Hand-over note after the visit, for the design office

The customer builds small handling axes for one large electronics manufacturer, which asks for about 3 % off every year. They need an AC servo motor with a built-in holding brake, an encoder and two leads: 10,000 a year. We should aim for a works cost of €110 in the first year, with room to follow their price down.

**Output**
- 400 W on a 200 V class drive: 1.27 N m at 3000 rpm, 3.82 N m peak, 4500 rpm at most.
- The drive gives 2 A continuous and 6 A peak.
- The belt pulls 245 N across the shaft, 25 mm in front of the mounting face, with 74 N along it either way. Bearings should last 20,000 h at rated speed.
- Air at 40 °C, bolted to a 250 × 250 × 6 mm aluminium plate. Winding within class B, 130 °C.

**Brake**
- Holds the rated torque when its 24 V supply fails. Must still release at 21.6 V with the motor hot.

**Encoder**
- 5 V, 256 analog waves a turn on A and B, index, and U, V, W for commutation.

**Fit**
- 60 mm square servo flange: pilot 50 h8, 3 mm high; four 5.5 mm holes on a 70 mm circle, screws put in from behind.
- Shaft 14 h6, its end 30 mm in front of the mounting face, key 5 × 5 × 20.
- The bay is 66 mm across and closed on three sides, so everything electrical leaves on the fourth. At most 175 mm behind the mounting face.
- The motor rides on a moving arm: 2.5 kg at most.
- Leads 300 ± 30 mm, with 4.2 mm pitch plugs: six ways for power, earth and brake, twelve for signals.
- IP55, except at the shaft opening and the plugs.

# The design

## What the axis asks for

1.27 N m at 314 rad/s is 399 W, so torque and speed agree. Three cases set the sizes: peak torque at only 6 A, belt pull on a short shaft, and a brake that must release when hot and at low voltage.

## Layout inside a 60 mm square

From the front: flange, frame with stator, bracket, brake housing, encoder cover. The body ends 168.5 mm behind the mounting face. Its corners are relieved, so an 8.5 mm M5 head passes along the frame with 0.5 mm to spare.

| Choice | Taken | Rejected |
|---|---|---|
| Magnets | Neodymium, 50 mm stack | Ferrite is cheaper but has about a third of the flux. It needs some 150 mm of stack and a 268 mm body |
| Stator | Twelve segments, wound in the open | Closed ring: neighbouring coils lie 0.6 mm apart, and a needle for 0.475 mm wire is wider |
| Frame | Extrusion | Casting: 0.75° of draft over 79.5 mm takes 1.0 mm off a 2.5 mm wall |
| Brake | Magnet on the bracket, plates to the rear | Magnet in the housing: the disc's spline would be meshed blind |
| Front bearing | 6202 | 6002 lasts about 12,000 h |

## Turns caught between torque and voltage

Twelve slots and ten poles carry 208 turns a phase, four coils of 52. With the magnets at 100 °C I estimate 1.38 N m at 2 A and 3.92 N m at 6 A. Drag takes 0.07, which leaves 1.31 and 3.85.

At 0.69 N m/A and 471 rad/s the line voltage is √3 × 0.69 × 471 / 3 = 188 V. A tenth more turns would need 206 V, so the winding stays here.

The two rotor cores are one part, the second turned over. That staggers the magnet rows by 3°, half of the 6° cogging period.

## Getting the heat to the flange

At 1.27 N m and 1.94 A the copper loses 3 × 1.94² × 2.5 Ω × 1.4 = 40 W when hot, and the whole motor about 65 W. The frame has 795 mm² of section. From mid-stack to the flange, 36 mm, all 65 W would cost 15 K in aluminium and 59 K in steel.

Aluminium also settles the mass. In cast iron the four body pieces would go from about 0.4 to 1.1 kg, and the motor to 2.8 kg.

The frame is shrunk on with 0.09 mm of interference, and the winding is potted into it.

## Shaft and bearings

The bearing centres are 138 mm apart. The front one carries 245 × 169.5 / 138 = 301 N, the rear one 56 N. A wave washer preloads both with 85 N. When the belt side pulls, the front bearing sees 159 N of thrust. Its equivalent load is about 465 N, and (7800 / 465)³ million turns is about 26,000 h at 3000 rpm.

The front bearing is fixed by collar, circlip and retainer; the rear one slides. Bending at the front bearing is 245 × 31.5 / 331 mm³ = 23 MPa. The circlip's groove beside it governs: 245 × 26 / 287 mm³ = 22 MPa, or some 90 MPa with a notch factor of 4, against about 250 MPa that C45 bears in rotating bending. At peak torque the output key bears 546 N on 15 × 2 mm, 18 MPa.

## A brake with 0.2 mm to work in

Six springs of 4.17 N/mm, compressed by 6.3 mm, give 158 N. On two faces at a mean radius of 20.15 mm they hold 2.5 N m at a friction of 0.4, and 1.27 N m at 0.2.

The magnet is 36 mm long for the sake of wear. At 26 mm it would hold 1640 turns of 0.224 mm wire and give 298 ampere-turns when hot and at low voltage. It would then no longer release at a gap of 0.26 mm: after 0.06 mm of wear, or 0.03 mm if the new gap is at its upper limit of 0.23 mm. The longer coil has 2000 turns of 0.25 mm wire and gives 368, at nearly the same heat. Of the 70 gained I allow 30 for the longer iron. The other 40, at some 10 for each 0.01 mm, carry release to an estimated 0.30 mm. The price is 10 mm of length, 0.15 kg, and more copper and iron to pay for.

The coil has 82 Ω and takes 7.0 W. At 130 °C and 21.6 V it carries 0.184 A, and the pull is an estimated 280 N across the new gap. Three ground spacers, 8.0 mm long, set that gap: 8.0 less a 5.0 mm disc and a 2.8 mm armature. I leave out an adjuster, for cost.

## Reading 256 waves

On a 12 mm track radius the waves are 0.29 mm long. Light parallel within 2° crosses 0.6 mm from disc to mask and blurs by 0.04 mm, which costs the wave some 3 % of its height. Two dowels locate the sensor board. The disc's hub sits on a 1:5 cone and is turned to the rotor's poles before its screw is tightened.

## Pieces and how they are made

| Pieces | Material | Process | What it asks of the shape |
|---|---|---|---|
| Flange, bracket, brake housing | Aluminium A380 | Die-cast, seats machined | Draft, cored pockets |
| Frame | 6063-T6 | Extruded, sawn, bored | One section throughout |
| Laminations | M400-50A, 0.5 mm | Progressive die | Pegs that lock sheet to sheet |
| Slot liners | PET film | Die-cut, creased | Straight folds |
| End insulators; cover; bobbin | PPS-GF40; PBT-GF30 | Injection moulded | Draft; slides for side openings |
| Shaft | C45 | Turned, milled, ground | Steps that fall both ways |
| Rotor cores, brake hub, magnet body | Sintered steel | Pressed, fits ground | Shapes open along the pressing axis |
| Armature, fixed plate | DC01 | Stamped, ground | Flat |
| Disc carrier | Stainless 304 | Stamped | Notches that key the lining |
| Lining | Bakelite | Pressed round the carrier, faced | Stock on both faces |
| Retainer; spacers; encoder hub | 11SMnPb30; stainless 303; stainless 430 | Turned | Bar work |
| Tie screws | 23MnB4 | Headed, thread rolled | 89 mm, longer than stock |
| Gasket; outlets | NBR | Die-cut; moulded | Lips that strip from the mould |
| Brake springs | Spring steel | Coiled | Closed ends |
| Three circuit boards | FR4 | Etched, soldered | Flat |

At 12 million sheets a year, 0.5 mm instead of 0.35 mm saves 516 sheets a motor, at the price of more iron loss.

Bought: bearings, magnets, wire, resin, code disc, optics, O-rings, other screws, keys, plugs and contacts, and small hardware such as circlip, washers, dowels, earth lug and ties.

## Leads and sealing on the open side

Both leads and the earth screw are on the left. Each power and brake wire has its own bore in a rubber outlet. Resin behind it holds the five wires and a tie, so a pull does not reach the solder. The earth wire goes to a lug on the frame, and its pin is 1.5 mm longer, so earth makes first. A second outlet and tie hold the encoder cable.

Three O-rings of 1 mm cord are squeezed by 0.2 mm. The cover's pads stop its 1 mm gasket at 0.8 mm.

## Order of assembly

1. Wind the segments, close the ring, solder the connection board, shrink on the frame, pot.
2. Fit power outlet and wires; pour the resin cap.
3. Build the rotor with flange and front bearing; guide it into the stator.
4. Close with the bracket and four tie screws.
5. Build the brake on the bracket, in full view.
6. Fit rear bearing and housing, then the encoder; phase it, then cover it.
7. Screw on the earth lug; fit plugs, output key and label.

For service, the cover comes off for the encoder. For the brake, encoder and housing come off, and the encoder is phased again afterwards. The potted stator is replaced whole.

## Check against the brief

| Target | Verdict |
|---|---|
| 1.27 N m at 2 A | To be tested; 1.31 estimated |
| 3.82 N m at 6 A | To be tested; 3.85 estimated, under 1 % in hand. If it falls short, the stack must grow, with fewer turns to keep the voltage |
| 4500 rpm | To be tested; 188 V warm leaves little torque. Cold magnets are some 9 % stronger and ask about 204 V, so a 200 V line then needs field weakening. Ask the buyer whether the drive does it; if not, the winding needs fewer turns, and peak torque would then fall short unless the stack grows too |
| Shaft loads, 20,000 h | Fatigue life met by calculation, 26,000 h; the grease's life is to be tested |
| Winding below 130 °C | To be tested; 120 °C estimated, and no sensor guards it. The drive's overload limit must, so its setting has to be agreed with the buyer, or a sensor added |
| Brake holds 1.27 N m | To be tested; no margin if friction falls to 0.2, and a miss at 1.25 N m once the gap has worn to 0.30 mm. The lining must keep above 0.21, or be changed |
| Release at 21.6 V, hot | New: to be tested, 280 N estimated against 158 N. Worn past a gap of 0.30 mm: missed, and a wear test must show whether it comes to that |
| Encoder signals | Open: the sensor is bare photodiodes, and their amplifiers and the emitter's current supply aren't in the model yet. They must be designed for 5 V, then tested |
| Flange, pilot, shaft, key | Met: pilot 49.97 mm, 3 mm high; four 5.5 mm holes on 70 mm; shaft 13.995 mm, 30 mm out; key 5 × 5 × 20. The 14 mm seat itself is 25.5 mm long |
| 66 mm bay, one open side | Met, 60.2 mm over the label |
| 175 mm length | Met, 168.5 mm |
| 2.5 kg | Met, 2.1 kg |
| Leads and plugs | Met, about 320 and 300 mm from case to plug |
| IP55 | To be tested |
| €110 | Not costed; served by the extruded frame, pressed iron parts, 0.5 mm sheet, one core used twice and a brake without adjuster. The yearly 3 % isn't shown either; both must be costed before release |

What I don't accept yet: past a gap of 0.30 mm the hot brake no longer releases at low voltage. That leaves 0.10 mm for wear, or 0.07 mm if the new gap is at its upper limit, and nothing has shown that the lining keeps within it. Before release for production, a wear test over the brake's life must show it. If the lining wears more, the magnet must grow again, into the 6.5 mm and 0.4 kg still free.

A trade-off I accept: the disc's spline has 0.9° of backlash. Still open: the brake's socket runs at an estimated 115 °C, near its 125 °C rating, and must be measured along with the winding, with the brake released. If it runs hotter than rated, it needs a higher grade or a cooler place.

design.py (build123d, millimetres) builds the pieces and their assembly, and ends with product, the parts list, where each made piece names the folder of its shop programs. Part 1 of 3:

FILE: design.py
"""AC servo motor, 400 W, 200 V class, 60 mm frame, with holding brake and analog encoder."""

import math

from build123d import *

# Seen from the shaft, a piece's x points right, its y down and its z back along the axis.
# A name that ends in _AT is a distance behind the flange face.

# ---------------------------------------------------------------- body
SQUARE = 60
AXIS_HEIGHT = SQUARE / 2
LOBE = 40  # width of a flat between two corner reliefs
RELIEF_R = 4
EDGE_R = 1
FLANGE_L = 9
FRAME_L = 79.5
BRACKET_L = 7.5
HOUSING_L = 50
COVER_L = 22.5
FRAME_AT = FLANGE_L
BRACKET_AT = FRAME_AT + FRAME_L
HOUSING_AT = BRACKET_AT + BRACKET_L
COVER_AT = HOUSING_AT + HOUSING_L
LEAD_IN = 0.5  # chamfer of bores and shaft steps
BREAK = 0.3  # chamfer of small edges
SLIP = 0.03  # a spigot or a bonded seat is this much under its bore
SHRINK = 0.09  # the ring of segments is this much over the frame's bore, and still tight with the frame at 100 C
CAST_R = 0.8  # inside corners of the castings
PUNCH_LAND = 0.1  # a pressed chamfer ends in a flat

# Threads: pitch, tap drill, clearance hole, pan head across and high, socket head across, its key
M2 = dict(d=2, pitch=0.4, drill=1.6, clear=2.4, pan=4, pan_h=1.6, cap=3.8, key=1.5)
M2_5 = dict(d=2.5, pitch=0.45, drill=2.05, clear=2.7, pan=5, pan_h=2.1, cap=4.5, key=2)
M3 = dict(d=3, pitch=0.5, drill=2.5, clear=3.5, pan=5.6, pan_h=2.4, cap=5.5, key=2.5)

# Each lobe has two screws: a tie screw (behind it a cover screw) and a housing screw
SCREW_OUT = 26
SCREW_ACROSS = 16.5
TIE_HOLES = [(SCREW_OUT, SCREW_ACROSS), (-SCREW_ACROSS, SCREW_OUT), (-SCREW_OUT, -SCREW_ACROSS), (SCREW_ACROSS, -SCREW_OUT)]
HOUSING_HOLES = [(x, -y) for x, y in TIE_HOLES]
TIE_SCREW_L = 89  # longer than stock M3 screws, so it is headed to order
TIE_THREAD_L = 12
UNDER_HEAD_R = 0.2
HOUSING_SCREW_L = 55
COVER_SCREW_L = 12
HEAD_NOTCH_R = 3.2
SPOT_FACE = 6.3

# Spigots, each with an O-ring of 1 mm cord squeezed by a fifth
SPIGOT_L = 3
SPIGOT_LAND = 0.8
O_RING_CORD = 1
O_GROOVE_W = 1.3
O_GROOVE_DEEP = 0.8
FRONT_BORE = 54
MAIN_BORE = 55

# ---------------------------------------------------------------- flange: 60 mm servo flange, pilot 50 h8, four M5 on a 70 mm circle
FLANGE_T = 6
FLANGE_CORNER_R = 5
FLANGE_DRAFT = 2
MOUNT_PCD = 70
MOUNT_HOLE = 5.5
PILOT_D = 50 - SLIP
PILOT_H = 3
RECESS_D = 48
FRONT_BEARING = dict(bore=15, od=35, width=11, inner=21.4, outer=29.5)  # 6202
FRONT_BEARING_AT = 1
BEARING_NIP = 0.2  # the outer ring stands this much proud, so the retainer clamps even the narrowest one
RECESS_FLOOR = FRONT_BEARING_AT + BEARING_NIP
FLANGE_SHOULDER_D = 31
FLANGE_BOSS_D = 38.8
FLANGE_BOSS_END = 13.5
FLANGE_WALL = 3.5
FLANGE_POCKET_D = 49.6
FLANGE_POCKET_DRAFT = 3.5
FLANGE_RIBS = 6  # every other one takes a retainer screw in a blind hole
FLANGE_RIB_T = 3.2

RETAINER_D = RECESS_D - 0.1
RETAINER_T = 1.5
RETAINER_BOSS_D = 37
RETAINER_BOSS_R = 1
RETAINER_H = PILOT_H + FRONT_BEARING_AT
RETAINER_HOLE = 16.5
RETAINER_SINK_D = 20.5
RETAINER_SINK = 0.6
RETAINER_HOLLOW_D = 30  # room for the circlip
RETAINER_HOLLOW = 2.4
RETAINER_PCD = 43
RETAINER_ANGLES = (60, 180, 300)
RETAINER_SCREW_L = 5

# ---------------------------------------------------------------- frame, bracket, brake housing
TIE_CHANNEL_D = 3.6
POWER_OUTLET_AT = 82  # in a hole just before the spigot, not in a notch at the joint
POWER_HOLE = 7
EARTH_AT = 79.5
EARTH_SCREW_L = 6
WASHER_OD, WASHER_ID, WASHER_T = 7, 3.2, 0.5  # DIN 137 M3, locks the earth screw
LABEL_W = 25
LABEL_L = 42
LABEL_T = 0.15
LABEL_AT = 48

BRACKET_EAR = 4  # under the tie screws' heads, which end 0.5 before the brake housing
BRACKET_DRAFT = 3
BRACKET_ROOT_D = 56.4  # of the rear spigot, where the screw notches reach it
BRACKET_WALL = 2.5  # carries the brake's magnet
BRACKET_HOLLOW_D = 50.8
BRACKET_HOLLOW_DRAFT = 4.5
BRAKE_SEAT_D, BRAKE_SEAT = 51, 3  # the magnet's pilot, and its floor behind the bracket's front face
BRACKET_HUB_D, BRACKET_HUB_H = 28.5, 2.5  # takes the magnet's screws
BRACKET_HOLE = 17.5
BRACKET_LEAD_HOLE = 8  # the brake's plug passes it
BRACKET_LEAD_R = 20

HOUSING_DRAFT = 0.75
SCALLOP_R = 3.8
SCALLOP_L = 14
BRAKE_ROOM_D, BRAKE_ROOM_L = 54.6, 44.5
HOUSING_WALL = 3
REAR_BEARING = dict(bore=12, od=28, width=8, inner=17.1, outer=23)  # 6001
REAR_BEARING_AT = HOUSING_AT + BRAKE_ROOM_L
WAVE_OD, WAVE_ID, WAVE_T, WAVE_H = 27.6, 21, 0.35, 1.4  # as fitted; it preloads both bearings, and the clamped front one takes the thrust
REAR_SEAT_END = REAR_BEARING_AT + REAR_BEARING["width"] + WAVE_H - HOUSING_AT
REAR_HOLE = 18
REAR_HOLLOW_D = 48.6
REAR_BOSS_D = 33.4
REAR_BOSS_END = 55.5
REAR_DRAFT = 3.3
REAR_HOLLOW_DRAFT = 4.5
POST_R = 19  # posts for the two encoder boards
POST_ROOT_W = 6.2
POST_D = 5.2
POST_END = 64.5
POST_ANGLES = (90, 216, 324)
EMITTER_ANGLES = (245, 295)
DOWEL_ANGLES = (35, 145)  # two dowels, ISO 2338, locate the sensor's board
DOWEL_D, DOWEL_L, DOWEL_PROUD = 2, 6, 2
DOWEL_DRILL, DOWEL_REAMED, DOWEL_DRILLED = 1.9, 4.5, 5.2
BOARD_SCREW_L = 5

# ---------------------------------------------------------------- cover and outlets
GASKET_T = 1
GASKET_GAP = 0.8  # the cover's pads stop the squeeze at a fifth
GASKET_HOLE = 48.8
COVER_BASE_T = 4.5
COVER_LOBE = 42
COVER_EDGE_R = 2
COVER_ARM = 24
COVER_ARM_R = 1.8
COVER_SPAN = 59.8
COVER_DOME_D = 50
COVER_WALL = 2
COVER_DRAFT = 1
COVER_ROOF_R = 1
COVER_ROOT_R = 1.2
COVER_PAD_D = 5.8
COVER_HEAD_HOLE = 5.8  # over the housing screws
COVER_LIP_D = 48.2
COVER_LIP_H = 1.2
COVER_LIP_ARC = 20
ENCODER_OUTLET_AT = 161.5
ENCODER_HOLE = 8.5

OUTLET_SQUEEZE = 0.45  # the neck is this much over its hole
WIRE_SQUEEZE = 0.2  # each bore is this much under its wire or cable
BARB_OVER = 1.2
BARB_L = 1.5
LIP_L, LIP_LAND = 2.2, 1  # the power outlet's lip, cast into the resin
POWER_COLLAR_D, POWER_COLLAR_T, POWER_COLLAR_R = 13.5, 2.5, 1.2
POWER_BOOT_D, POWER_BOOT_END = 9, 10
POWER_WIRE_D, BRAKE_LEAD_D = 1.5, 1.3  # 20 and 22 AWG
POWER_BORE, POWER_BORE_DEEP = 6, 5  # the boot's mouth
OUTLET_WIRE_R = 1.9  # each wire is sealed in a bore of its own
OUTLET_WIRES = {"U": (POWER_WIRE_D, 108), "V": (POWER_WIRE_D, 252), "W": (POWER_WIRE_D, 180), "brake +": (BRAKE_LEAD_D, 324), "brake -": (BRAKE_LEAD_D, 36)}
POWER_NECK_L = 2.8
LEAD_TIE_X = -22.6  # a tie round the five wires behind the outlet, cast into the resin
ENCODER_PLATE_L, ENCODER_PLATE_W, ENCODER_PLATE_T = 16, 14, 1.5
ENCODER_PLATE_SHIFT = 2
ENCODER_BOOT_D, ENCODER_BOOT_END = 8.3, 7.5
ENCODER_CABLE_D = 6.5

# ---------------------------------------------------------------- stator: 12 segments, each wound in the open, 10 poles, star
# With the magnets at 100 C, 208 turns a phase give 1.38 N m at 2 A and 3.92 N m at 6 A, of which drag takes 0.07
# At the rating the copper loses 40 W and the whole motor 65 W: on a plate of 250 x 250 x 6 in air of 40 C the winding reaches 120 C
SLOTS = 12
SLOT_HALF = math.radians(180 / SLOTS)
STATOR_OD = MAIN_BORE + SHRINK
STATOR_BORE = 36
STACK_AT = 20
LAMINATION_T = 0.5
LAMINATIONS = 100  # in each segment
STACK_L = LAMINATIONS * LAMINATION_T
TOOTH_W = 4.4
SLOT_TOP = 19  # along the tooth, from the axis
SLOT_FLOOR = 24.5
SLOT_MOUTH = 2
SLOT_R = 0.4
JOINT_R, TONGUE_R, TONGUE_PLAY = 26.45, 0.5, 0.02  # tongue and groove between two segments
INTERLOCKS = [(21, 0), (25.6, 0)]  # half-sheared pegs, which the die presses into the sheet before
INTERLOCK_D, INTERLOCK_H = 1.2, 0.25
LINER_T = 0.2  # film for the insulators' thin slot walls, which are too thin to mould
LINER_FLAP = 2.5  # folded over the finished coil: with the lip, 3 mm of creepage from wire to iron
LINER_GAP = 0.1  # between the flaps of two segments
INSULATOR_OD = 53.2
INSULATOR_W = 12.2
INSULATOR_H = 5.8
INSULATOR_BAR_T = 1.5  # the liners stand as far out of the stack, and resin fills the seam
INSULATOR_DRAFT = 0.5
GUIDE_W, GUIDE_T, GUIDE_H = 7, 0.9, 4.5  # 0.1 behind the bore
COIL_PLAY = 0.1
COIL_GAP = 0.6  # between the two coils of a slot
COIL_WIRE = 0.475
COIL_TURNS = 52  # in seven layers
COIL_OHMS = 0.63
COIL_END = (22.2, 3.6)  # where a coil's two ends rise: along the tooth, and to each side
COIL_END_HOLE = 0.75
RING_BOARD_OD, RING_BOARD_ID, BOARD_T = 53.2, 36, 1.2
RING_BOARD_AT = STACK_AT + STACK_L + INSULATOR_H
PHASE_PAD_R = 22.5
PHASE_PAD_ANGLES = {"U": 120, "V": 240, "W": 90}
PHASE_PAD_HOLE = 1.15
RESIN_CAP_ID, RESIN_CAP_END = 30, 85  # it covers the board, and anchors the outlet and its five wires

# ---------------------------------------------------------------- shaft: end 14 h6 x 30 with key DIN 6885 A 5 x 5 x 20
SHAFT_OUT = 30
SHAFT_D = 13.995
SHAFT_STEP = -4.5  # a hub that is pushed home stays 0.5 or more off the retainer
KEYWAY_ANGLE = -62
KEY_5 = dict(w=5, deep=3, over=2.3)  # DIN 6885: across, depth in the shaft and in the hub
KEY_4 = dict(w=4, deep=2.5, over=1.8)
KEY_GRIP = 0.03  # the shaft's keyways are P9, this much under the key
OUTPUT_KEY_L, CORE_KEY_L, HUB_KEY_L = 20, 40, 8
KEYWAY_END = -7.5
CENTRE_HOLE, CENTRE_DEEP, CENTRE_SINK = 2.5, 3.5, 3.2
JOURNAL_OVER = 0.006  # k5
CIRCLIP_GROOVE, CIRCLIP_SLOT, CIRCLIP_T = 14.3, 1.1, 1  # DIN 471
COLLAR_D = 19.5
CORE_BORE = 17  # the sintered cores and the brake's hub are keyed and bonded, since a press fit would crack them at the keyway
WAIST_D = 15
SHOULDERS = (COLLAR_D, WAIST_D)
SHOULDER_BREAK = 0.1
TAIL_D, TAIL_TAPER = 9, 1 / 5  # the cone centres the encoder's hub without play
TAIL_AT = 150
SHAFT_END_AT = 157
DISC_SCREW_L = 12

# ---------------------------------------------------------------- rotor
POLES = 10
CORE_D = 29.6
CORE_L = STACK_L / 2
CORE_RIB_W, CORE_RIB_H = 1.5, 0.6
STAGGER = 3  # between the two rows of magnets, half a period of cogging
BOND = 0.05
MAGNET_OD = 34.6
MAGNET_ARC = 29.5
MAGNET_L = CORE_L - 0.2
ROTOR_OD = 35
WEIGHT_D, WEIGHT_H, WEIGHT_R = 3.5, 1.2, 12.5

# ---------------------------------------------------------------- brake, built on the bracket
# 2 faces x 158 N x 20.1 mm hold 2.5 N m at the lining's friction of 0.4, and still the rated 1.27 N m at 0.2
# At 130 C and 21.6 V the magnet pulls 280 N across the new gap, and overcomes the springs until wear has opened it to 0.30
BRAKE_OD = 54
PLATE_OD = 53.8
BODY_L = 36
BODY_BORE = 16.5
BODY_NOSE_L = 8  # in the bracket's pilot
POLES_AT = BRACKET_AT + BRAKE_SEAT + BODY_L
GROOVE_ID, GROOVE_OD, GROOVE_DEEP = 29, 44, 32
LEAD_SLOT_W, LEAD_SLOT_R = 7, 17  # for the coil's socket and its plug
BRAKE_PCD = 49
SPACER_ANGLES = (0, 120, 240)
SPRING_ANGLES = (30, 90, 150, 210, 270, 330)
SPRING_POCKET, SPRING_POCKET_DEEP = 3.4, 14
SPRING_OD, SPRING_WIRE, SPRING_COILS, SPRING_FREE = 3.2, 0.6, 18, 20.5
BODY_SCREW_PCD = 22.8
BODY_SCREW_ANGLES = (60, 180, 300)
BODY_SCREW_L = 25
BODY_SCREW_SINK_D, BODY_SCREW_SINK = 4.8, 15.5  # deep, so that a screw of stock length reaches the bracket
BRAKE_GAP = 0.2  # 0.17 to 0.23: spacers and armature are ground, and the disc is faced on both sides after moulding
SPRING_L = SPRING_POCKET_DEEP + BRAKE_GAP
ARMATURE_T = 2.8
ARMATURE_AT = POLES_AT + BRAKE_GAP
CARRIER_T, CARRIER_OD = 1, 41
CARRIER_NOTCHES, CARRIER_NOTCH_D = 12, 2.4  # the lining keys into them
LINING_T = 2  # on each side of the carrier
LINING_ID, DISC_OD = 37, 43.6
DISC_T = CARRIER_T + 2 * LINING_T
DISC_AT = ARMATURE_AT + ARMATURE_T
FIXED_PLATE_T, FIXED_PLATE_ID = 2.3, 35
FIXED_PLATE_AT = DISC_AT + DISC_T
SPACER_D = 4.5
SPACER_L = DISC_T + ARMATURE_T + BRAKE_GAP
GUIDE_PLAY = 0.15
PLATE_SCREW_L = 16
SPLINE_TEETH = 12
SPLINE_ROOT, SPLINE_TIP, SPLINE_W = 29, 32.6, 3.8
SPLINE_PLAY = 0.12  # on each flank: 0.9 degrees of backlash
SPLINE_R = 0.5
HUB_BORE = REAR_BEARING["bore"] + SLIP
HUB_L = 8  # the carrier runs 0.8 or more inside its full teeth
SHIM_OD, SHIM_T = 18, 1  # DIN 988; through it the rear bearing holds the hub against its shoulder
HUB_AT = REAR_BEARING_AT - SHIM_T - HUB_L
BOBBIN_WALL = 0.8
BOBBIN_L = 30.8
BOBBIN_TAB_W = 6
WINDING_OD = 42.9
BRAKE_WIRE, BRAKE_TURNS = 0.25, 2000  # grade 1 enamel, in 20 layers
BRAKE_LEAD_WAY = [(24.5, 101, 0), (23.3, 95.5, 0.5), (19.8, 91.6, 1.4)]  # radius, place and lean of the leads between plug and resin
POTTING_SUNK, POTTING_SLOT_L = 0.2, 4  # under the poles, and along the slot
BRAKE_SOCKET_R = 24.5  # 2 ways, to the sizes of JST PH, on the bobbin's tab; it is as hot as the magnet, so socket and plug are of a 125 C grade
PH = dict(w=5.9, deep=4.5, h=6, pitch=2, pin=0.5, tail=1.3, wall=0.5, floor=1.5, plug_head=2)

# ---------------------------------------------------------------- encoder: 256 waves a turn, index and U V W
# Light that is parallel within 2 degrees crosses 0.6 from disc to mask, and blurs the lines' pitch of 0.29 by 0.04
TRACK_R = 12
CODE_DISC_D, CODE_DISC_T = 30, 1
CODE_DISC_AT = 157.5
CODE_DISC_PLAY = 0.25  # room to centre its track to 0.01 under a microscope; a soft adhesive then bonds it to the hub's flange alone
DISC_HUB_D, DISC_HUB_FLANGE_D, DISC_HUB_FLANGE_T = 12, 17, 1.5
DISC_HUB_AT = 151
DISC_HUB_L, DISC_HUB_NECK_L = 12.5, 4
DISC_HUB_NECK_D, DISC_HUB_FLATS, DISC_HUB_FLATS_L = 8, 7, 3  # behind the board, for the spanner that sets the disc to the rotor's poles
DISC_HUB_DRAW = 0.5  # its floor stays off the shaft's end, so that the screw draws it onto the cone
EMITTER_D, EMITTER_H, EMITTER_LENS_H = 5, 4.5, 1
SENSOR_W, SENSOR_H, MASK_T = 4, 0.9, 0.5
ENCODER_BOARD_D = 44.4
ENCODER_BOARD_HOLE = 9
ENCODER_BOARD_BAY = 14  # in its rim, where the cable comes in
ENCODER_BOARD_AT = HOUSING_AT + POST_END
EMITTER_BOARD_T = 1
EMITTER_BOARD_ID = 17
EMITTER_BOARD_ARC = 72
EMITTER_BOARD_AT = HOUSING_AT + REAR_BOSS_END
BOARD_HOLE, BOARD_DOWEL_HOLE = 2.2, 2.05
HEADER_R = 19.6  # a pin header joins the two boards
HEADER = dict(pitch=2.54, pin=0.64, hole=1, pin_l=4.5, tail=2.5, socket_h=5, contact=1.2, contact_h=4.4)
SOCKET_X = 8.5  # JST GH, 12 ways, side entry; it faces away from the outlet, so that the wires have slack to lift the cover
SOCKET_W, SOCKET_DEEP, SOCKET_H, SOCKET_PITCH, SOCKET_WAYS = 18.25, 4.05, 4.25, 1.25, 12
SOCKET_WALL = 0.6
BOARD_PLUG_L = 5.7
HARNESS = [((17.2, 9.8), (-0.2, 1)), ((10, 14.2), (-1, 0.2)), ((-6, 12.5), (-1, -0.4)), ((-14.5, 5.5), (-1, -1))]  # the wires' way over the board, and their heading
HARNESS_AT = 164.3
ANCHOR_X = -24.9  # a tie round the cable, behind the outlet into which its jacket is bonded

# ---------------------------------------------------------------- leads, 300 mm, with Mini-Fit Jr. 5559 plugs
PLUG_PITCH = 4.2
PLUG_L = 24
PLUG_T = 9.6
PLUG_MARGIN = 1.2
PLUG_CAVITY, PLUG_CAVITY_DEEP = 3.6, 10
PLUG_WIRE_CAVITY, PLUG_WIRE_DEEP = 3.2, 11
PLUG_EAR = [(0, 23), (1.6, 22.5), (4.6, 15), (4.6, 13), (3.2, 13), (3.6, 5), (2.4, 5), (1.9, 14), (1, 19.5), (0, 20)]
PLUG_EAR_W = 4
PIN_W, PIN_L, PIN_BARREL_D, PIN_BARREL_L = 1.14, 10.5, 2.4, 7
EARTH_WAY, EARTH_PIN_LEAD = 3, 1.5  # pin 4 is longer, so that earth makes first and breaks last
SIGNAL_BARREL_D = 1.7  # for the encoder's wires of 28 AWG
POWER_PLUG_POSE = dict(x=-132.3, y=-115.5, heading=-18, pitch=0, roll=-39)
ENCODER_PLUG_POSE = dict(x=-157.6, y=-69.5, heading=-56, pitch=15, roll=2)
POWER_SLEEVE_D = 7.6
SIGNAL_WIRE_D = 0.8
POWER_PATH = [(-40, POWER_OUTLET_AT, 30), (-54, POWER_OUTLET_AT, 30.5), (-70, 80, 31), (-100, 69.5, 31), (-129, 51, 31), (-157, 22.5, 30), (-175, -11, 29), (-182.5, -53, 26), (-178, -77, 24), (-169, -94, 22), (-159, -104.5, 19), (-151.5, -110.5, 17)]
ENCODER_PATH = [(-23, ENCODER_OUTLET_AT, 30), (-38, ENCODER_OUTLET_AT, 30), (-52, 156, 28.5), (-70, 143.5, 26), (-100.5, 118.5, 20), (-125.5, 93, 14), (-144.5, 67.5, 10), (-162.5, 39.5, 7), (-173, 9, 7), (-173, -15.5, 9), (-169, -38, 12), (-164.5, -53, 14)]
LUG_RING_D, LUG_HOLE, LUG_T = 5.7, 3.2, 0.75
LUG_NECK, LUG_BEND, LUG_TURN = 4.5, 34, 18
LUG_BARREL_D, LUG_SLEEVE_D, LUG_SLEEVE_L = 3.3, 4.6, 7.5
TIE_BUNDLE, TIE_W, TIE_T = 8.6, 2.5, 1
TIE_X = -50.5

ON_Z = (Align.CENTER, Align.CENTER, Align.MIN)


def polar(radius, angle):
    return radius * math.cos(math.radians(angle)), radius * math.sin(math.radians(angle))


def slope(length, angle):
    return length * math.tan(math.radians(angle))


def circle_of(diameter, angles):
    return [polar(diameter / 2, angle) for angle in angles]


def level(z):
    return Plane.XY.offset(z)


def section(profile):
    """Half the section of a round feature, from its corners (diameter, z)."""
    with BuildSketch(Plane.XZ) as half:
        with BuildLine():
            Polyline([(d / 2, z) for d, z in profile], close=True)
        make_face()
    return half.sketch


def ring(outer, inner, z=0):
    with BuildSketch(level(z)) as face:
        Circle(outer / 2)
        Circle(inner / 2, mode=Mode.SUBTRACT)
    return face.sketch


def discs(diameter, places, z):
    with BuildSketch(level(z)) as faces:
        with Locations(*places):
            Circle(diameter / 2)
    return faces.sketch


def rounded_polygon(corners):
    with BuildSketch() as shape:
        with BuildLine():
            Polyline([(x, y) for x, y, _ in corners], close=True)
        make_face()
        for x, y, radius in corners:
            if radius:
                fillet(shape.vertices().sort_by_distance((x, y, 0))[0], radius)
    return shape.sketch


def lobed(z, lobe=LOBE, edge=EDGE_R):
    """The body's outline: a square with its four corners relieved."""
    with BuildSketch(level(z)) as outline:
        Rectangle(SQUARE, lobe)
        Rectangle(lobe, SQUARE)
        fillet(outline.vertices().group_by(SortBy.DISTANCE)[-1], edge)
        fillet(outline.vertices().group_by(SortBy.DISTANCE)[0], RELIEF_R)
    return outline.sketch


def drafted(outline, length, angle):
    """A prism that narrows away from its outline."""
    with BuildPart() as prism:
        extrude(outline, amount=length)
        draft(prism.faces().filter_by(Axis.Z, reverse=True), level(outline.bounding_box().center().Z), math.copysign(angle, length))
    return prism.part


def head_notches(holes, z):
    """Room for a screw's head, open to the lobe's corner."""
    with BuildSketch(level(z)) as notches:
        with Locations(*[(x + math.copysign(HEAD_NOTCH_R, x), y + math.copysign(HEAD_NOTCH_R, y)) for x, y in holes]):
            RectangleRounded(4 * HEAD_NOTCH_R, 4 * HEAD_NOTCH_R, HEAD_NOTCH_R)
    return notches.sketch


def spigot(bore, root, way):
    """A spigot's profile from its root to its tip, with the O-ring's groove."""
    d, groove = bore - SLIP, bore - 2 * O_GROOVE_DEEP
    steps = [(d, 0), (d, SPIGOT_LAND), (groove, SPIGOT_LAND), (groove, SPIGOT_LAND + O_GROOVE_W), (d, SPIGOT_LAND + O_GROOVE_W), (d, SPIGOT_L - BREAK), (d - 2 * BREAK, SPIGOT_L)]
    return [(diameter, root + way * along) for diameter, along in steps]


def to_axis(profile):
    return section([(0, profile[0][1]), *profile, (0, profile[-1][1])])


def circles_at(part, z):
    return part.edges().filter_by(GeomType.CIRCLE).filter_by(lambda edge: abs(edge.arc_center.Z - z) < 1e-3).sort_by(SortBy.RADIUS)


def thread_depth(thread, screw_tip):
    """How deep a blind hole is tapped and drilled for a screw that reaches so far."""
    tapped = screw_tip + 1.5 * thread["pitch"]
    return tapped, tapped + 1.5 * thread["pitch"] + 0.05


def blind_hole(d, deep, drill, drilled):
    """A tapped or reamed hole and the drill's run-on, from z = 0 downward."""
    with BuildPart() as hole:
        revolve(section([(0, 0), (d, 0), (d, -deep), (drill, -deep), (drill, -drilled), (0, -drilled - slope(drill / 2, 20))]), Axis.Z)
    return hole.part


def tapped_hole(thread, screw_tip):
    tapped, drilled = thread_depth(thread, screw_tip)
    return blind_hole(thread["d"], tapped, thread["drill"], drilled)


# ================================================================ housing

BEARING_SHOULDER = FRONT_BEARING_AT + FRONT_BEARING["width"]
TIE_SEAT_AT = BRACKET_AT + BRACKET_EAR
TIE_ENGAGED = FRAME_AT - (TIE_SEAT_AT - TIE_SCREW_L)
RETAINER_ENGAGED = RETAINER_SCREW_L - RETAINER_T - BEARING_NIP
MOUNT_HOLES = circle_of(MOUNT_PCD, (45, 135, 225, 315))
RETAINER_HOLES = circle_of(RETAINER_PCD, RETAINER_ANGLES)
PILOT_PROFILE = [(PILOT_D - 2 * BREAK, -PILOT_H), (PILOT_D, BREAK - PILOT_H), (PILOT_D, 0)]
FLANGE_BOSS = [(FLANGE_BOSS_D - BREAK, FLANGE_L + SPIGOT_L), (FLANGE_BOSS_D - 2 * BREAK, FLANGE_BOSS_END)]
FLANGE_BORE = [
    (RECESS_D + BREAK, -PILOT_H), (RECESS_D, BREAK / 2 - PILOT_H), (RECESS_D, RECESS_FLOOR),
    (FRONT_BEARING["od"] + 2 * BREAK, RECESS_FLOOR), (FRONT_BEARING["od"], RECESS_FLOOR + BREAK), (FRONT_BEARING["od"], BEARING_SHOULDER),
    (FLANGE_SHOULDER_D, BEARING_SHOULDER), (FLANGE_SHOULDER_D, FLANGE_BOSS_END),
]


def flange_plate():
    with BuildSketch(level(FLANGE_T)) as plate:
        RectangleRounded(SQUARE, SQUARE, FLANGE_CORNER_R)
    return plate.sketch


def flange_pockets():
    """The cored pockets between the ribs round the bearing's boss."""
    mouth = FLANGE_L + SPIGOT_L
    with BuildPart() as pockets:
        with BuildSketch(level(mouth)) as outline:
            Circle(FLANGE_POCKET_D / 2)
            Circle(FLANGE_BOSS_D / 2, mode=Mode.SUBTRACT)
            with PolarLocations(RETAINER_PCD / 2, FLANGE_RIBS):
                Rectangle(FLANGE_POCKET_D - FLANGE_BOSS_D, FLANGE_RIB_T, mode=Mode.SUBTRACT)
            fillet(outline.vertices(), 2 * CAST_R)
        extrude(amount=RECESS_FLOOR + FLANGE_WALL - mouth, taper=FLANGE_POCKET_DRAFT)
        fillet(pockets.edges().group_by(Axis.Z)[0], CAST_R)
    return pockets.part


def make_flange():
    with BuildPart() as flange:
        add(drafted(flange_plate(), -FLANGE_T, FLANGE_DRAFT))
        extrude(discs(MOUNT_HOLE, MOUNT_HOLES, 0), amount=FLANGE_T, mode=Mode.SUBTRACT)
        chamfer(flange.faces().sort_by(Axis.Z)[0].edges(), BREAK)
        extrude(lobed(FLANGE_T), amount=FLANGE_L - FLANGE_T, taper=BRACKET_DRAFT)
        revolve(to_axis(PILOT_PROFILE), Axis.Z)
        revolve(to_axis(spigot(FRONT_BORE, FLANGE_L, 1)), Axis.Z)
        revolve(to_axis(FLANGE_BOSS), Axis.Z)
        add(flange_pockets(), mode=Mode.SUBTRACT)
        revolve(to_axis(FLANGE_BORE), Axis.Z, mode=Mode.SUBTRACT)
        retainer_thread = tapped_hole(M2, RETAINER_ENGAGED)
        with Locations(*[Pos(x, y, RECESS_FLOOR) * Rot(X=180) for x, y in RETAINER_HOLES]):
            add(retainer_thread, mode=Mode.SUBTRACT)
        tie_thread = tapped_hole(M3, TIE_ENGAGED)
        with Locations(*[(x, y, FLANGE_L) for x, y in TIE_HOLES]):
            add(tie_thread, mode=Mode.SUBTRACT)
    return flange.part


RETAINER_OUTSIDE = [
    (RETAINER_BOSS_D, -RETAINER_H), (RETAINER_BOSS_D, -RETAINER_T),
    (RETAINER_D - 2 * BREAK, -RETAINER_T), (RETAINER_D, BREAK - RETAINER_T), (RETAINER_D, -BREAK), (RETAINER_D - 2 * BREAK, 0),
]
RETAINER_INSIDE = [
    (RETAINER_HOLLOW_D, 0), (RETAINER_HOLLOW_D, -RETAINER_HOLLOW), (RETAINER_HOLE, -RETAINER_HOLLOW),
    (RETAINER_HOLE, RETAINER_SINK - RETAINER_H), (RETAINER_SINK_D, -RETAINER_H),
]


def make_bearing_retainer():
    with BuildPart() as retainer:
        revolve(section(RETAINER_OUTSIDE + RETAINER_INSIDE), Axis.Z)
        fillet(circles_at(retainer, -RETAINER_H)[-1], RETAINER_BOSS_R)
        extrude(discs(BOARD_HOLE, RETAINER_HOLES, 0), amount=-RETAINER_T, mode=Mode.SUBTRACT)
    return retainer.part


EARTH_ENGAGED = EARTH_SCREW_L - LUG_T - WASHER_T
FRAME_BORE = [
    (MAIN_BORE + 2 * BREAK, FRAME_L), (MAIN_BORE, FRAME_L - LEAD_IN), (MAIN_BORE, STACK_AT - FRAME_AT),
    (FRONT_BORE, STACK_AT - FRAME_AT), (FRONT_BORE, LEAD_IN), (FRONT_BORE + 2 * BREAK, 0),
]


def make_frame():
    with BuildPart() as frame:
        extrude(lobed(0), amount=FRAME_L)
        revolve(to_axis(FRAME_BORE), Axis.Z, mode=Mode.SUBTRACT)
        extrude(discs(TIE_CHANNEL_D, TIE_HOLES, 0), amount=FRAME_L, mode=Mode.SUBTRACT)
        with Locations(Plane((-SQUARE / 2, 0, POWER_OUTLET_AT - FRAME_AT), z_dir=(-1, 0, 0))):
            Hole(POWER_HOLE / 2, depth=POWER_HOLE)
        earth_thread = tapped_hole(M3, EARTH_ENGAGED)
        with Locations(Plane((-SQUARE / 2, SCREW_ACROSS, EARTH_AT - FRAME_AT), z_dir=(-1, 0, 0))):
            add(earth_thread, mode=Mode.SUBTRACT)
    return frame.part


BRACKET_FLOOR = BRAKE_SEAT - BRACKET_WALL
BRACKET_HUB_END = BRACKET_FLOOR - BRACKET_HUB_H
BRACKET_SEAT = [(BRAKE_SEAT_D + 2 * BREAK, BRACKET_L + SPIGOT_L), (BRAKE_SEAT_D, BRACKET_L + SPIGOT_L - BREAK), (BRAKE_SEAT_D, BRAKE_SEAT)]
BODY_SCREW_HOLES = circle_of(BODY_SCREW_PCD, BODY_SCREW_ANGLES)


def bracket_cores():
    """The hollow toward the stator, the hole in the hub and the funnel for the brake's plug."""
    floor_d = BRACKET_HOLLOW_D - 2 * slope(BRACKET_FLOOR + SPIGOT_L, BRACKET_HOLLOW_DRAFT)
    hub_d = BRACKET_HUB_D - 2 * slope(BRACKET_HUB_H, BRACKET_HOLLOW_DRAFT)
    with BuildPart() as cores:
        revolve(to_axis([
            (BRACKET_HOLLOW_D, -SPIGOT_L), (floor_d, BRACKET_FLOOR), (BRACKET_HUB_D, BRACKET_FLOOR), (hub_d, BRACKET_HUB_END),
            (BRACKET_HOLE + LEAD_IN, BRACKET_HUB_END), (BRACKET_HOLE, BRAKE_SEAT + LEAD_IN),
        ]), Axis.Z)
        fillet(circles_at(cores, BRACKET_FLOOR), CAST_R)
        extrude(discs(BRACKET_LEAD_HOLE + LEAD_IN, [(-BRACKET_LEAD_R, 0)], BRACKET_FLOOR), amount=BRACKET_WALL + LEAD_IN, taper=BRACKET_HOLLOW_DRAFT)
    return cores.part


def bracket_blank(stock=0):
    """The bracket's outside, drafted both ways from the floor of the screw notches."""
    with BuildPart() as blank:
        add(drafted(lobed(BRACKET_EAR), -BRACKET_EAR - stock, BRACKET_DRAFT))
        with BuildSketch(level(BRACKET_EAR)):
            add(lobed(0))
            add(head_notches(TIE_HOLES, 0), mode=Mode.SUBTRACT)
        extrude(amount=BRACKET_L - BRACKET_EAR + stock, taper=2 * BRACKET_DRAFT)
        extrude(discs(BRACKET_ROOT_D, [(0, 0)], BRACKET_EAR), amount=BRACKET_L - BRACKET_EAR + (SPIGOT_L if stock else 0), taper=BRACKET_DRAFT)
    return blank.part


def make_middle_bracket():
    with BuildPart() as bracket:
        add(bracket_blank())
        revolve(to_axis(spigot(MAIN_BORE, 0, -1)), Axis.Z)
        revolve(to_axis(spigot(MAIN_BORE, BRACKET_L, 1)), Axis.Z)
        add(bracket_cores(), mode=Mode.SUBTRACT)
        revolve(to_axis(BRACKET_SEAT), Axis.Z, mode=Mode.SUBTRACT)
        extrude(discs(M3["clear"], TIE_HOLES, 0), amount=BRACKET_EAR, mode=Mode.SUBTRACT)
        extrude(discs(SPOT_FACE, TIE_HOLES, BRACKET_EAR), amount=BRACKET_L, mode=Mode.SUBTRACT)
        extrude(discs(M3["d"], HOUSING_HOLES, 0), amount=BRACKET_L, mode=Mode.SUBTRACT)
        extrude(discs(M2_5["d"], BODY_SCREW_HOLES, BRACKET_HUB_END), amount=BRACKET_L, mode=Mode.SUBTRACT)
    return bracket.part


REAR_FLOOR = BRAKE_ROOM_L + HOUSING_WALL
POST_HOLES = circle_of(2 * POST_R, POST_ANGLES)
EMITTER_HOLES = circle_of(2 * POST_R, EMITTER_ANGLES)
DOWEL_HOLES = circle_of(2 * POST_R, DOWEL_ANGLES)
COVER_ENGAGED = COVER_SCREW_L - COVER_BASE_T - GASKET_GAP
BOARD_ENGAGED = BOARD_SCREW_L - EMITTER_BOARD_T
HOUSING_BORE = [
    (MAIN_BORE + 2 * BREAK, 0), (MAIN_BORE, LEAD_IN), (MAIN_BORE, SPIGOT_L + LEAD_IN), (BRAKE_ROOM_D, SPIGOT_L + 2 * LEAD_IN),
    (BRAKE_ROOM_D, BRAKE_ROOM_L), (REAR_BEARING["od"] + 2 * LEAD_IN, BRAKE_ROOM_L), (REAR_BEARING["od"], BRAKE_ROOM_L + LEAD_IN), (REAR_BEARING["od"], REAR_SEAT_END),
    (REAR_HOLE, REAR_SEAT_END), (REAR_HOLE, REAR_BOSS_END),
]


def housing_blank(stock=0):
    """The brake housing's outside: scalloped at the tie screws, cored at the back round the bearing's boss and its posts."""
    with BuildPart() as blank:
        add(drafted(lobed(HOUSING_L), -HOUSING_L - stock, HOUSING_DRAFT))
        with BuildSketch(level(-stock)):
            with Locations(*[(x + math.copysign(SQUARE / 2 - SCREW_OUT, x), y + math.copysign(SQUARE / 2 - SCREW_OUT, y)) for x, y in TIE_HOLES]):
                Circle(SCALLOP_R + LEAD_IN + slope(stock, REAR_DRAFT))
        extrude(amount=SCALLOP_L + stock, taper=REAR_DRAFT, mode=Mode.SUBTRACT)
        extrude(discs(REAR_HOLLOW_D, [(0, 0)], HOUSING_L), amount=REAR_FLOOR - HOUSING_L, taper=REAR_HOLLOW_DRAFT, mode=Mode.SUBTRACT)
        with BuildSketch(level(REAR_FLOOR)) as boss:
            Circle(REAR_BOSS_D / 2)
            for angle in POST_ANGLES + EMITTER_ANGLES + DOWEL_ANGLES:
                SlotCenterPoint(polar(POST_R - POST_D / 2, angle), polar(POST_R, angle), POST_ROOT_W)
            fillet(boss.vertices().filter_by(lambda v: abs(math.hypot(v.X, v.Y) - REAR_BOSS_D / 2) < 0.01 and abs(v.Y) > 0.01), CAST_R)
        extrude(amount=REAR_BOSS_END - REAR_FLOOR, taper=REAR_DRAFT)
        fillet(blank.edges().filter_by_position(Axis.Z, REAR_FLOOR - 0.01, REAR_FLOOR + 0.01), CAST_R)
        extrude(discs(POST_D, POST_HOLES + DOWEL_HOLES, REAR_BOSS_END), amount=POST_END - REAR_BOSS_END + stock, taper=REAR_DRAFT)
    return blank.part


def make_brake_housing():
    with BuildPart() as housing:
        add(housing_blank())
        revolve(to_axis(HOUSING_BORE), Axis.Z, mode=Mode.SUBTRACT)
        extrude(discs(M3["clear"], HOUSING_HOLES, 0), amount=HOUSING_L, mode=Mode.SUBTRACT)
        for holes, z, hole in (
            (DOWEL_HOLES, POST_END, blind_hole(DOWEL_D, DOWEL_REAMED, DOWEL_DRILL, DOWEL_DRILLED)),
            (TIE_HOLES, HOUSING_L, tapped_hole(M3, COVER_ENGAGED)),
            (POST_HOLES, POST_END, tapped_hole(M2, BOARD_ENGAGED)),
            (EMITTER_HOLES, REAR_BOSS_END, tapped_hole(M2, BOARD_ENGAGED)),
        ):
            with Locations(*[(x, y, z) for x, y in holes]):
                add(hole, mode=Mode.SUBTRACT)
    return housing.part


def gasket_outline():
    """It follows the flats and passes inside the eight screws: corners (x, y, radius)."""
    out, across = SCREW_OUT - HEAD_NOTCH_R, SCREW_ACROSS - HEAD_NOTCH_R
    half = [(SQUARE / 2, across, EDGE_R), (out, across, HEAD_NOTCH_R), (out, LOBE / 2 - LEAD_IN, EDGE_R)]
    quarter = half + [(y, x, r) for x, y, r in reversed(half)]
    return [(x * c - y * s, x * s + y * c, r) for c, s in ((1, 0), (0, 1), (-1, 0), (0, -1)) for x, y, r in quarter]


def make_cover_gasket():
    with BuildPart() as gasket:
        extrude(rounded_polygon(gasket_outline()), amount=GASKET_T)
        Hole(GASKET_HOLE / 2)
    return gasket.part


def hood(inset):
    """The cover's hood: a dome for the encoder with an arm to each flat."""
    with BuildSketch(level(GASKET_GAP)) as outline:
        Rectangle(COVER_SPAN - 2 * inset, COVER_ARM - 2 * inset)
        Rectangle(COVER_ARM - 2 * inset, COVER_SPAN - 2 * inset)
        fillet(outline.vertices().group_by(SortBy.DISTANCE)[-1], COVER_ARM_R - inset / 4)
        Circle(COVER_DOME_D / 2 - inset)
        fillet(outline.vertices().filter_by(lambda v: abs(math.hypot(v.X, v.Y) - COVER_DOME_D / 2 + inset) < 0.01), EDGE_R + inset)
    return outline.sketch


ENCODER_OUTLET_Z = ENCODER_OUTLET_AT - COVER_AT
COVER_SIDE = COVER_SPAN / 2 - slope(ENCODER_OUTLET_Z - GASKET_GAP, COVER_DRAFT)
ENCODER_OUTLET_PLANE = Plane((-COVER_SIDE, 0, ENCODER_OUTLET_Z), x_dir=(0, 0, 1), z_dir=(-1, 0, 0))


def hood_hollow():
    with BuildPart() as hollow:
        add(drafted(hood(COVER_WALL), COVER_L - GASKET_GAP - COVER_WALL, COVER_DRAFT))
        fillet(hollow.faces().sort_by(Axis.Z)[-1].edges(), COVER_WALL / 3)
    return hollow.part


def make_encoder_cover():
    base_end = GASKET_GAP + COVER_BASE_T
    with BuildPart() as cover:
        add(drafted(hood(0), COVER_L - GASKET_GAP, COVER_DRAFT))
        fillet(cover.faces().sort_by(Axis.Z)[-1].edges(), COVER_ROOF_R)
        extrude(discs(2 * SQUARE, [(0, 0)], GASKET_GAP), amount=COVER_BASE_T)
        fillet(cover.faces().filter_by_position(Axis.Z, base_end - 0.01, base_end + 0.01).filter_by(Plane.XY)[0].inner_wires()[0].edges(), COVER_ROOT_R)
        add(drafted(lobed(GASKET_GAP, COVER_LOBE, COVER_EDGE_R), COVER_L, COVER_DRAFT), mode=Mode.INTERSECT)  # the base's outline
        extrude(discs(COVER_PAD_D, TIE_HOLES, GASKET_GAP), amount=-GASKET_GAP, taper=COVER_DRAFT)
        lip, bore = GASKET_GAP + COVER_LIP_H, COVER_DOME_D - 2 * COVER_WALL
        taper = 2 * slope(lip, COVER_DRAFT)
        lip_section = section([(bore, GASKET_GAP), (COVER_LIP_D, GASKET_GAP), (COVER_LIP_D - taper, -COVER_LIP_H), (bore + taper, -COVER_LIP_H)])
        for corner in range(45, 360, 90):  # four lips centre it in the housing
            revolve(lip_section.rotate(Axis.Z, corner - COVER_LIP_ARC / 2), Axis.Z, COVER_LIP_ARC)
        add(hood_hollow(), mode=Mode.SUBTRACT)
        extrude(discs(M3["clear"], TIE_HOLES, 0), amount=base_end, taper=COVER_DRAFT / 2, mode=Mode.SUBTRACT)
        extrude(discs(COVER_HEAD_HOLE + 0.1, HOUSING_HOLES, GASKET_GAP), amount=COVER_BASE_T, taper=COVER_DRAFT / 2, mode=Mode.SUBTRACT)
        with Locations(ENCODER_OUTLET_PLANE):
            Hole(ENCODER_HOLE / 2, depth=2 * COVER_WALL)
    return cover.part


def outlet_neck(hole, wall):
    """An outlet's neck with two barbs that spring out behind the wall."""
    with BuildPart() as neck:
        revolve(to_axis([(hole + 2 * BARB_OVER, -wall), (hole + 2 * BARB_OVER, -wall - BREAK), (hole, -wall - BARB_L)]), Axis.Z)
        Box(hole - 0.1, 2 * hole, 2 * hole + 2 * wall, mode=Mode.INTERSECT)
        extrude(discs(hole + OUTLET_SQUEEZE, [(0, 0)], 0), amount=-wall)
    return neck.part


def power_outlet_neck():
    """With a thick lip all round, but for a flat that passes the bracket's spigot."""
    lip, end = POWER_HOLE + 2 * BARB_OVER, -POWER_NECK_L - LIP_L
    with BuildPart() as neck:
        revolve(to_axis([(lip, -POWER_NECK_L), (lip, -POWER_NECK_L - LIP_LAND), (POWER_HOLE, end)]), Axis.Z)
        with Locations((POWER_HOLE / 2 - 0.1, 0, end)):
            Box(lip, lip, LIP_L, align=(Align.MIN, Align.CENTER, Align.MIN), mode=Mode.SUBTRACT)
        extrude(discs(POWER_HOLE + OUTLET_SQUEEZE, [(0, 0)], 0), amount=-POWER_NECK_L)
    return neck.part


def make_power_outlet():
    with BuildPart() as outlet:
        Cylinder(POWER_COLLAR_D / 2, POWER_COLLAR_T, align=ON_Z)
        fillet(circles_at(outlet, POWER_COLLAR_T), POWER_COLLAR_R)
        Cylinder(POWER_BOOT_D / 2, POWER_BOOT_END, align=ON_Z)
        add(power_outlet_neck())
        extrude(discs(POWER_BORE, [(0, 0)], POWER_BOOT_END), amount=-POWER_BORE_DEEP, mode=Mode.SUBTRACT)
        for wire, angle in OUTLET_WIRES.values():
            with Locations(polar(OUTLET_WIRE_R, angle)):
                Hole((wire - WIRE_SQUEEZE) / 2)
    return outlet.part


def make_encoder_outlet():
    with BuildPart() as outlet:
        with BuildSketch():
            with Locations((-ENCODER_PLATE_SHIFT, 0)):
                RectangleRounded(ENCODER_PLATE_L, ENCODER_PLATE_W, COVER_EDGE_R)
        extrude(amount=ENCODER_PLATE_T)
        Cylinder(ENCODER_BOOT_D / 2, ENCODER_BOOT_END, align=ON_Z)
        add(outlet_neck(ENCODER_HOLE, COVER_WALL))
        Hole((ENCODER_CABLE_D - WIRE_SQUEEZE) / 2)
    return outlet.part


def make_label():
    with BuildPart() as label:
        with BuildSketch():
            RectangleRounded(LABEL_W, LABEL_L, EDGE_R)
        extrude(amount=LABEL_T)
    return label.part


# ================================================================ stator

def by_joint(along, off):
    """A point so far along a tooth, which lies on +x, and so far off the joint with its neighbour on +y."""
    return along, along * math.tan(SLOT_HALF) - off / math.cos(SLOT_HALF)


TIP_ANGLE = math.degrees(SLOT_HALF - math.asin(SLOT_MOUTH / STATOR_BORE))
TOOTH_SIDE = [  # from the bore to the yoke's joint: corners (x, y, radius)
    (*polar(STATOR_BORE / 2, TIP_ANGLE), 0), (*by_joint(SLOT_TOP, SLOT_MOUTH / 2), 0),
    (SLOT_TOP, TOOTH_W / 2, SLOT_R), (SLOT_FLOOR, TOOTH_W / 2, SLOT_R), (*by_joint(SLOT_FLOOR, 0), 0),
]


def make_lamination():
    """One sheet of a segment: a tooth with its twelfth of the yoke."""
    side = [*TOOTH_SIDE, (*by_joint(STATOR_OD, 0), 0)]
    with BuildPart() as lamination:
        with BuildSketch():
            add(rounded_polygon([(x, -y, r) for x, y, r in side] + side[::-1]))
            Circle(STATOR_OD / 2, mode=Mode.INTERSECT)
            Circle(STATOR_BORE / 2, mode=Mode.SUBTRACT)
            with Locations(polar(JOINT_R, 180 / SLOTS)):
                Circle(TONGUE_R)
            with Locations(polar(JOINT_R, -180 / SLOTS)):
                Circle(TONGUE_R + TONGUE_PLAY, mode=Mode.SUBTRACT)
        extrude(amount=LAMINATION_T)
        extrude(discs(INTERLOCK_D, INTERLOCKS, LAMINATION_T), amount=INTERLOCK_H)
        extrude(discs(INTERLOCK_D, INTERLOCKS, 0), amount=INTERLOCK_H, mode=Mode.SUBTRACT)
    return lamination.part


def coil_room(inset=0):
    """Corners of the room beside a tooth, from the slot's mouth round the tooth to the yoke's joint."""
    top, floor, flank, off = SLOT_TOP + inset, SLOT_FLOOR - inset, TOOTH_W / 2 + inset, LINER_GAP / 2 + inset
    return [by_joint(top, off), (top, flank), (floor, flank), by_joint(floor, off)]


def liner_face(inset):
    """One face of the film, from flap to flap: corners (x, y, radius)."""
    flap = LINER_FLAP * math.cos(SLOT_HALF)
    ends = [by_joint(along, LINER_GAP / 2 + inset) for along in (SLOT_TOP + flap + inset * math.sin(SLOT_HALF), SLOT_FLOOR - flap + inset * math.sin(SLOT_HALF))]
    return [(*ends[0], 0), *[(x, y, SLOT_R - inset) for x, y in coil_room(inset)], (*ends[1], 0)]


LINER_L = STACK_L + 2 * INSULATOR_BAR_T


def make_slot_liner():
    """It wraps one side of a coil, about the middle of the stack."""
    with BuildPart() as liner:
        extrude(rounded_polygon(liner_face(0) + liner_face(LINER_T)[::-1]), amount=LINER_L / 2, both=True)
    return liner.part


def insulator_blank(draft):
    with BuildPart() as blank:
        with BuildSketch():  # the outer wall
            with Locations((SLOT_FLOOR, 0)):
                Rectangle(INSULATOR_OD, INSULATOR_W, align=(Align.MIN, Align.CENTER))
            Circle(INSULATOR_OD / 2, mode=Mode.INTERSECT)
        extrude(amount=INSULATOR_H, taper=draft)
        with BuildSketch():  # the bar over the tooth
            with Locations(((SLOT_TOP + SLOT_FLOOR) / 2, 0)):
                Rectangle(SLOT_FLOOR - SLOT_TOP + GUIDE_T, TOOTH_W)
        extrude(amount=INSULATOR_BAR_T, taper=draft)
        with BuildSketch():  # the guide keeps the coil's end out of the bore
            with Locations((SLOT_TOP - GUIDE_T / 2, 0)):
                Rectangle(GUIDE_T, GUIDE_W)
        extrude(amount=GUIDE_H, taper=draft)
    return blank.part


def make_end_insulator():
    """The liners' ends hold it on its tooth."""
    with BuildPart() as insulator:
        add(insulator_blank(INSULATOR_DRAFT))
        extrude(discs(INTERLOCK_D + 0.1, INTERLOCKS, 0), amount=INTERLOCK_H + 0.1, mode=Mode.SUBTRACT)
    return insulator.part


COIL_ENDS = [(COIL_END[0], -COIL_END[1]), COIL_END]

def make_coil():
    """One tooth's winding, about the middle of the stack, with its two ends."""
    window_w = TOOTH_W + 2 * LINER_T
    with BuildPart() as coil:
        for along in (SLOT_TOP + LINER_T + COIL_PLAY, SLOT_FLOOR - LINER_T - COIL_PLAY):
            build = by_joint(along, COIL_GAP / 2)[1] - window_w / 2
            with BuildSketch(Plane.YZ.offset(along)):
                RectangleRounded(window_w + 2 * build, LINER_L + 2 * build, build)
        loft(ruled=True)
        Box(STATOR_OD, window_w, LINER_L, mode=Mode.SUBTRACT)
        extrude(discs(COIL_WIRE, COIL_ENDS, LINER_L / 2), amount=INSULATOR_H - INSULATOR_BAR_T + BOARD_T + LEAD_IN)
    return coil.part


def wound_tooth():
    """The room that a segment's liners, insulators and coil take, about the middle of the stack."""
    top, _, _, floor = coil_room()
    with BuildPart() as tooth:
        with BuildSketch():
            Polygon((top[0], -top[1]), (floor[0], -floor[1]), floor, top, align=None)
        extrude(amount=LINER_L / 2, both=True)
        with Locations(Pos(Z=STACK_L / 2), Rot(X=180) * Pos(Z=STACK_L / 2)):
            add(insulator_blank(0))
        add(make_coil())
    return tooth.part


def make_encapsulation():
    """Resin, cast under vacuum between the frame and a mandrel in the bore; about the middle of the stack."""
    top, _, _, floor = coil_room()
    side = [Vector(corner).rotate(Axis.Z, -180 / SLOTS) for corner in (by_joint(STATOR_BORE / 2 - 1, SLOT_MOUTH / 2), TOOTH_SIDE[1][:2], top, floor)]
    tooth = wound_tooth()
    with BuildPart() as resin:
        extrude(discs(FRONT_BORE, [(0, 0)], -STACK_L / 2), amount=-INSULATOR_H)
        extrude(discs(MAIN_BORE, [(0, 0)], STACK_L / 2), amount=INSULATOR_H)
        with BuildSketch():  # it closes each slot's mouth, and fills the gap between the liners
            with PolarLocations(0, SLOTS, 180 / SLOTS):
                Polygon(*side, *[(corner.X, -corner.Y) for corner in reversed(side)], align=None)
        extrude(amount=STACK_L / 2, both=True)
        with PolarLocations(0, SLOTS):
            add(tooth, mode=Mode.SUBTRACT)
        Hole(STATOR_BORE / 2)
    return resin.part


PHASE_PADS = {phase: polar(PHASE_PAD_R, angle) for phase, angle in PHASE_PAD_ANGLES.items()}


def make_connection_board():
    with BuildPart() as board:
        with BuildSketch():
            add(ring(RING_BOARD_OD, RING_BOARD_ID))
            with PolarLocations(0, SLOTS), Locations(*COIL_ENDS):
                Circle(COIL_END_HOLE / 2, mode=Mode.SUBTRACT)
            with Locations(*PHASE_PADS.values()):
                Circle(PHASE_PAD_HOLE / 2, mode=Mode.SUBTRACT)
        extrude(amount=BOARD_T)
    return board.part


POWER_OUTLET_PLACE = Pos(-SQUARE / 2, 0, POWER_OUTLET_AT) * Rot(Y=-90)
LEAD_TIE_PLACE = Pos(LEAD_TIE_X, 0, POWER_OUTLET_AT) * Rot(Y=-90) * Rot(Z=-90)
LEAD_BUNDLE = 2 * OUTLET_WIRE_R + POWER_WIRE_D


def inner_way(name):
    """A wire's way from the outlet's lip to its pad, or out of the resin toward the brake, in bends of three diameters."""
    d, angle = OUTLET_WIRES[name]
    rise, y = polar(OUTLET_WIRE_R, angle)
    z, bend, free = POWER_OUTLET_AT + rise, 3 * d, LEAD_TIE_X + TIE_W / 2
    with BuildLine() as way:
        tied = Line((POWER_NECK_L + LIP_L - SQUARE / 2, y, z), (free, y, z))
        if name in PHASE_PADS:
            pad = Vector(*PHASE_PADS[name], RING_BOARD_AT + BOARD_T)
            turn = TangentArc(tied @ 1, (free + bend, y + math.copysign(bend, pad.Y), z), tangent=tied % 1)
            heading = Vector(pad.X - (turn @ 1).X, pad.Y - (turn @ 1).Y).normalized()
            run = Spline(turn @ 1, pad - heading * bend + Vector(0, 0, bend), tangents=(turn % 1, heading))
            TangentArc(run @ 1, pad, tangent=heading)
        else:
            TangentArc(tied @ 1, (free + bend, y, z + bend), tangent=tied % 1)
    return way.wire()


def make_resin_cap():
    """Poured onto the board once the leads are in; it stands in the motor's own sizes."""
    board_top = RING_BOARD_AT + BOARD_T
    with BuildPart() as cap:
        extrude(ring(MAIN_BORE, RING_BOARD_OD, RING_BOARD_AT), amount=BOARD_T)
        extrude(ring(MAIN_BORE, RESIN_CAP_ID, board_top), amount=RESIN_CAP_END - board_top)
        with BuildSketch(level(board_top)):  # over the solder joints
            with PolarLocations(0, SLOTS), Locations(*COIL_ENDS):
                Circle(COIL_END_HOLE / 2)
        extrude(amount=LEAD_IN, mode=Mode.SUBTRACT)
        with Locations(POWER_OUTLET_PLACE):
            add(power_outlet_neck(), mode=Mode.SUBTRACT)
        with Locations(LEAD_TIE_PLACE):
            Cylinder(LEAD_BUNDLE / 2 + TIE_T / 2, TIE_W, mode=Mode.SUBTRACT)
            add(make_lead_tie(), mode=Mode.SUBTRACT)
        for name, (d, _) in OUTLET_WIRES.items():
            way = inner_way(name)
            with BuildSketch(Plane(way @ 0, z_dir=way % 0)):
                Circle(d / 2)
            sweep(path=way, mode=Mode.SUBTRACT)
    return cap.part


# ================================================================ rotor

FRONT_JOURNAL = FRONT_BEARING["bore"] + JOURNAL_OVER
REAR_JOURNAL = REAR_BEARING["bore"] + JOURNAL_OVER
SHAFT_STEPS = [  # diameter, from, to
    (SHAFT_D, -SHAFT_OUT, SHAFT_STEP),
    (FRONT_JOURNAL, SHAFT_STEP, BEARING_SHOULDER),
    (COLLAR_D, BEARING_SHOULDER, STACK_AT),
    (CORE_BORE - SLIP, STACK_AT, STACK_AT + STACK_L),
    (WAIST_D, STACK_AT + STACK_L, HUB_AT),
    (REAR_JOURNAL, HUB_AT, TAIL_AT),
]
KEYWAYS = [  # key, seat diameter, middle, length; the first is open at the tip
    (KEY_5, SHAFT_D, KEYWAY_END - OUTPUT_KEY_L, 2 * OUTPUT_KEY_L),
    (KEY_5, CORE_BORE, STACK_AT + STACK_L / 2, CORE_KEY_L),
    (KEY_4, REAR_BEARING["bore"], HUB_AT + HUB_L / 2, HUB_KEY_L),
]
DISC_SCREW_ENGAGED = SHAFT_END_AT - (DISC_HUB_AT + DISC_HUB_L - DISC_SCREW_L)


def cone_d(z):
    return TAIL_D - (z - TAIL_AT) * TAIL_TAPER


def tail_profile(stock=0):
    cone = [(cone_d(z) + 2 * stock, z) for z in (TAIL_AT, SHAFT_END_AT - BREAK)]
    return [*cone, (cone[-1][0] - 2 * BREAK, SHAFT_END_AT)]
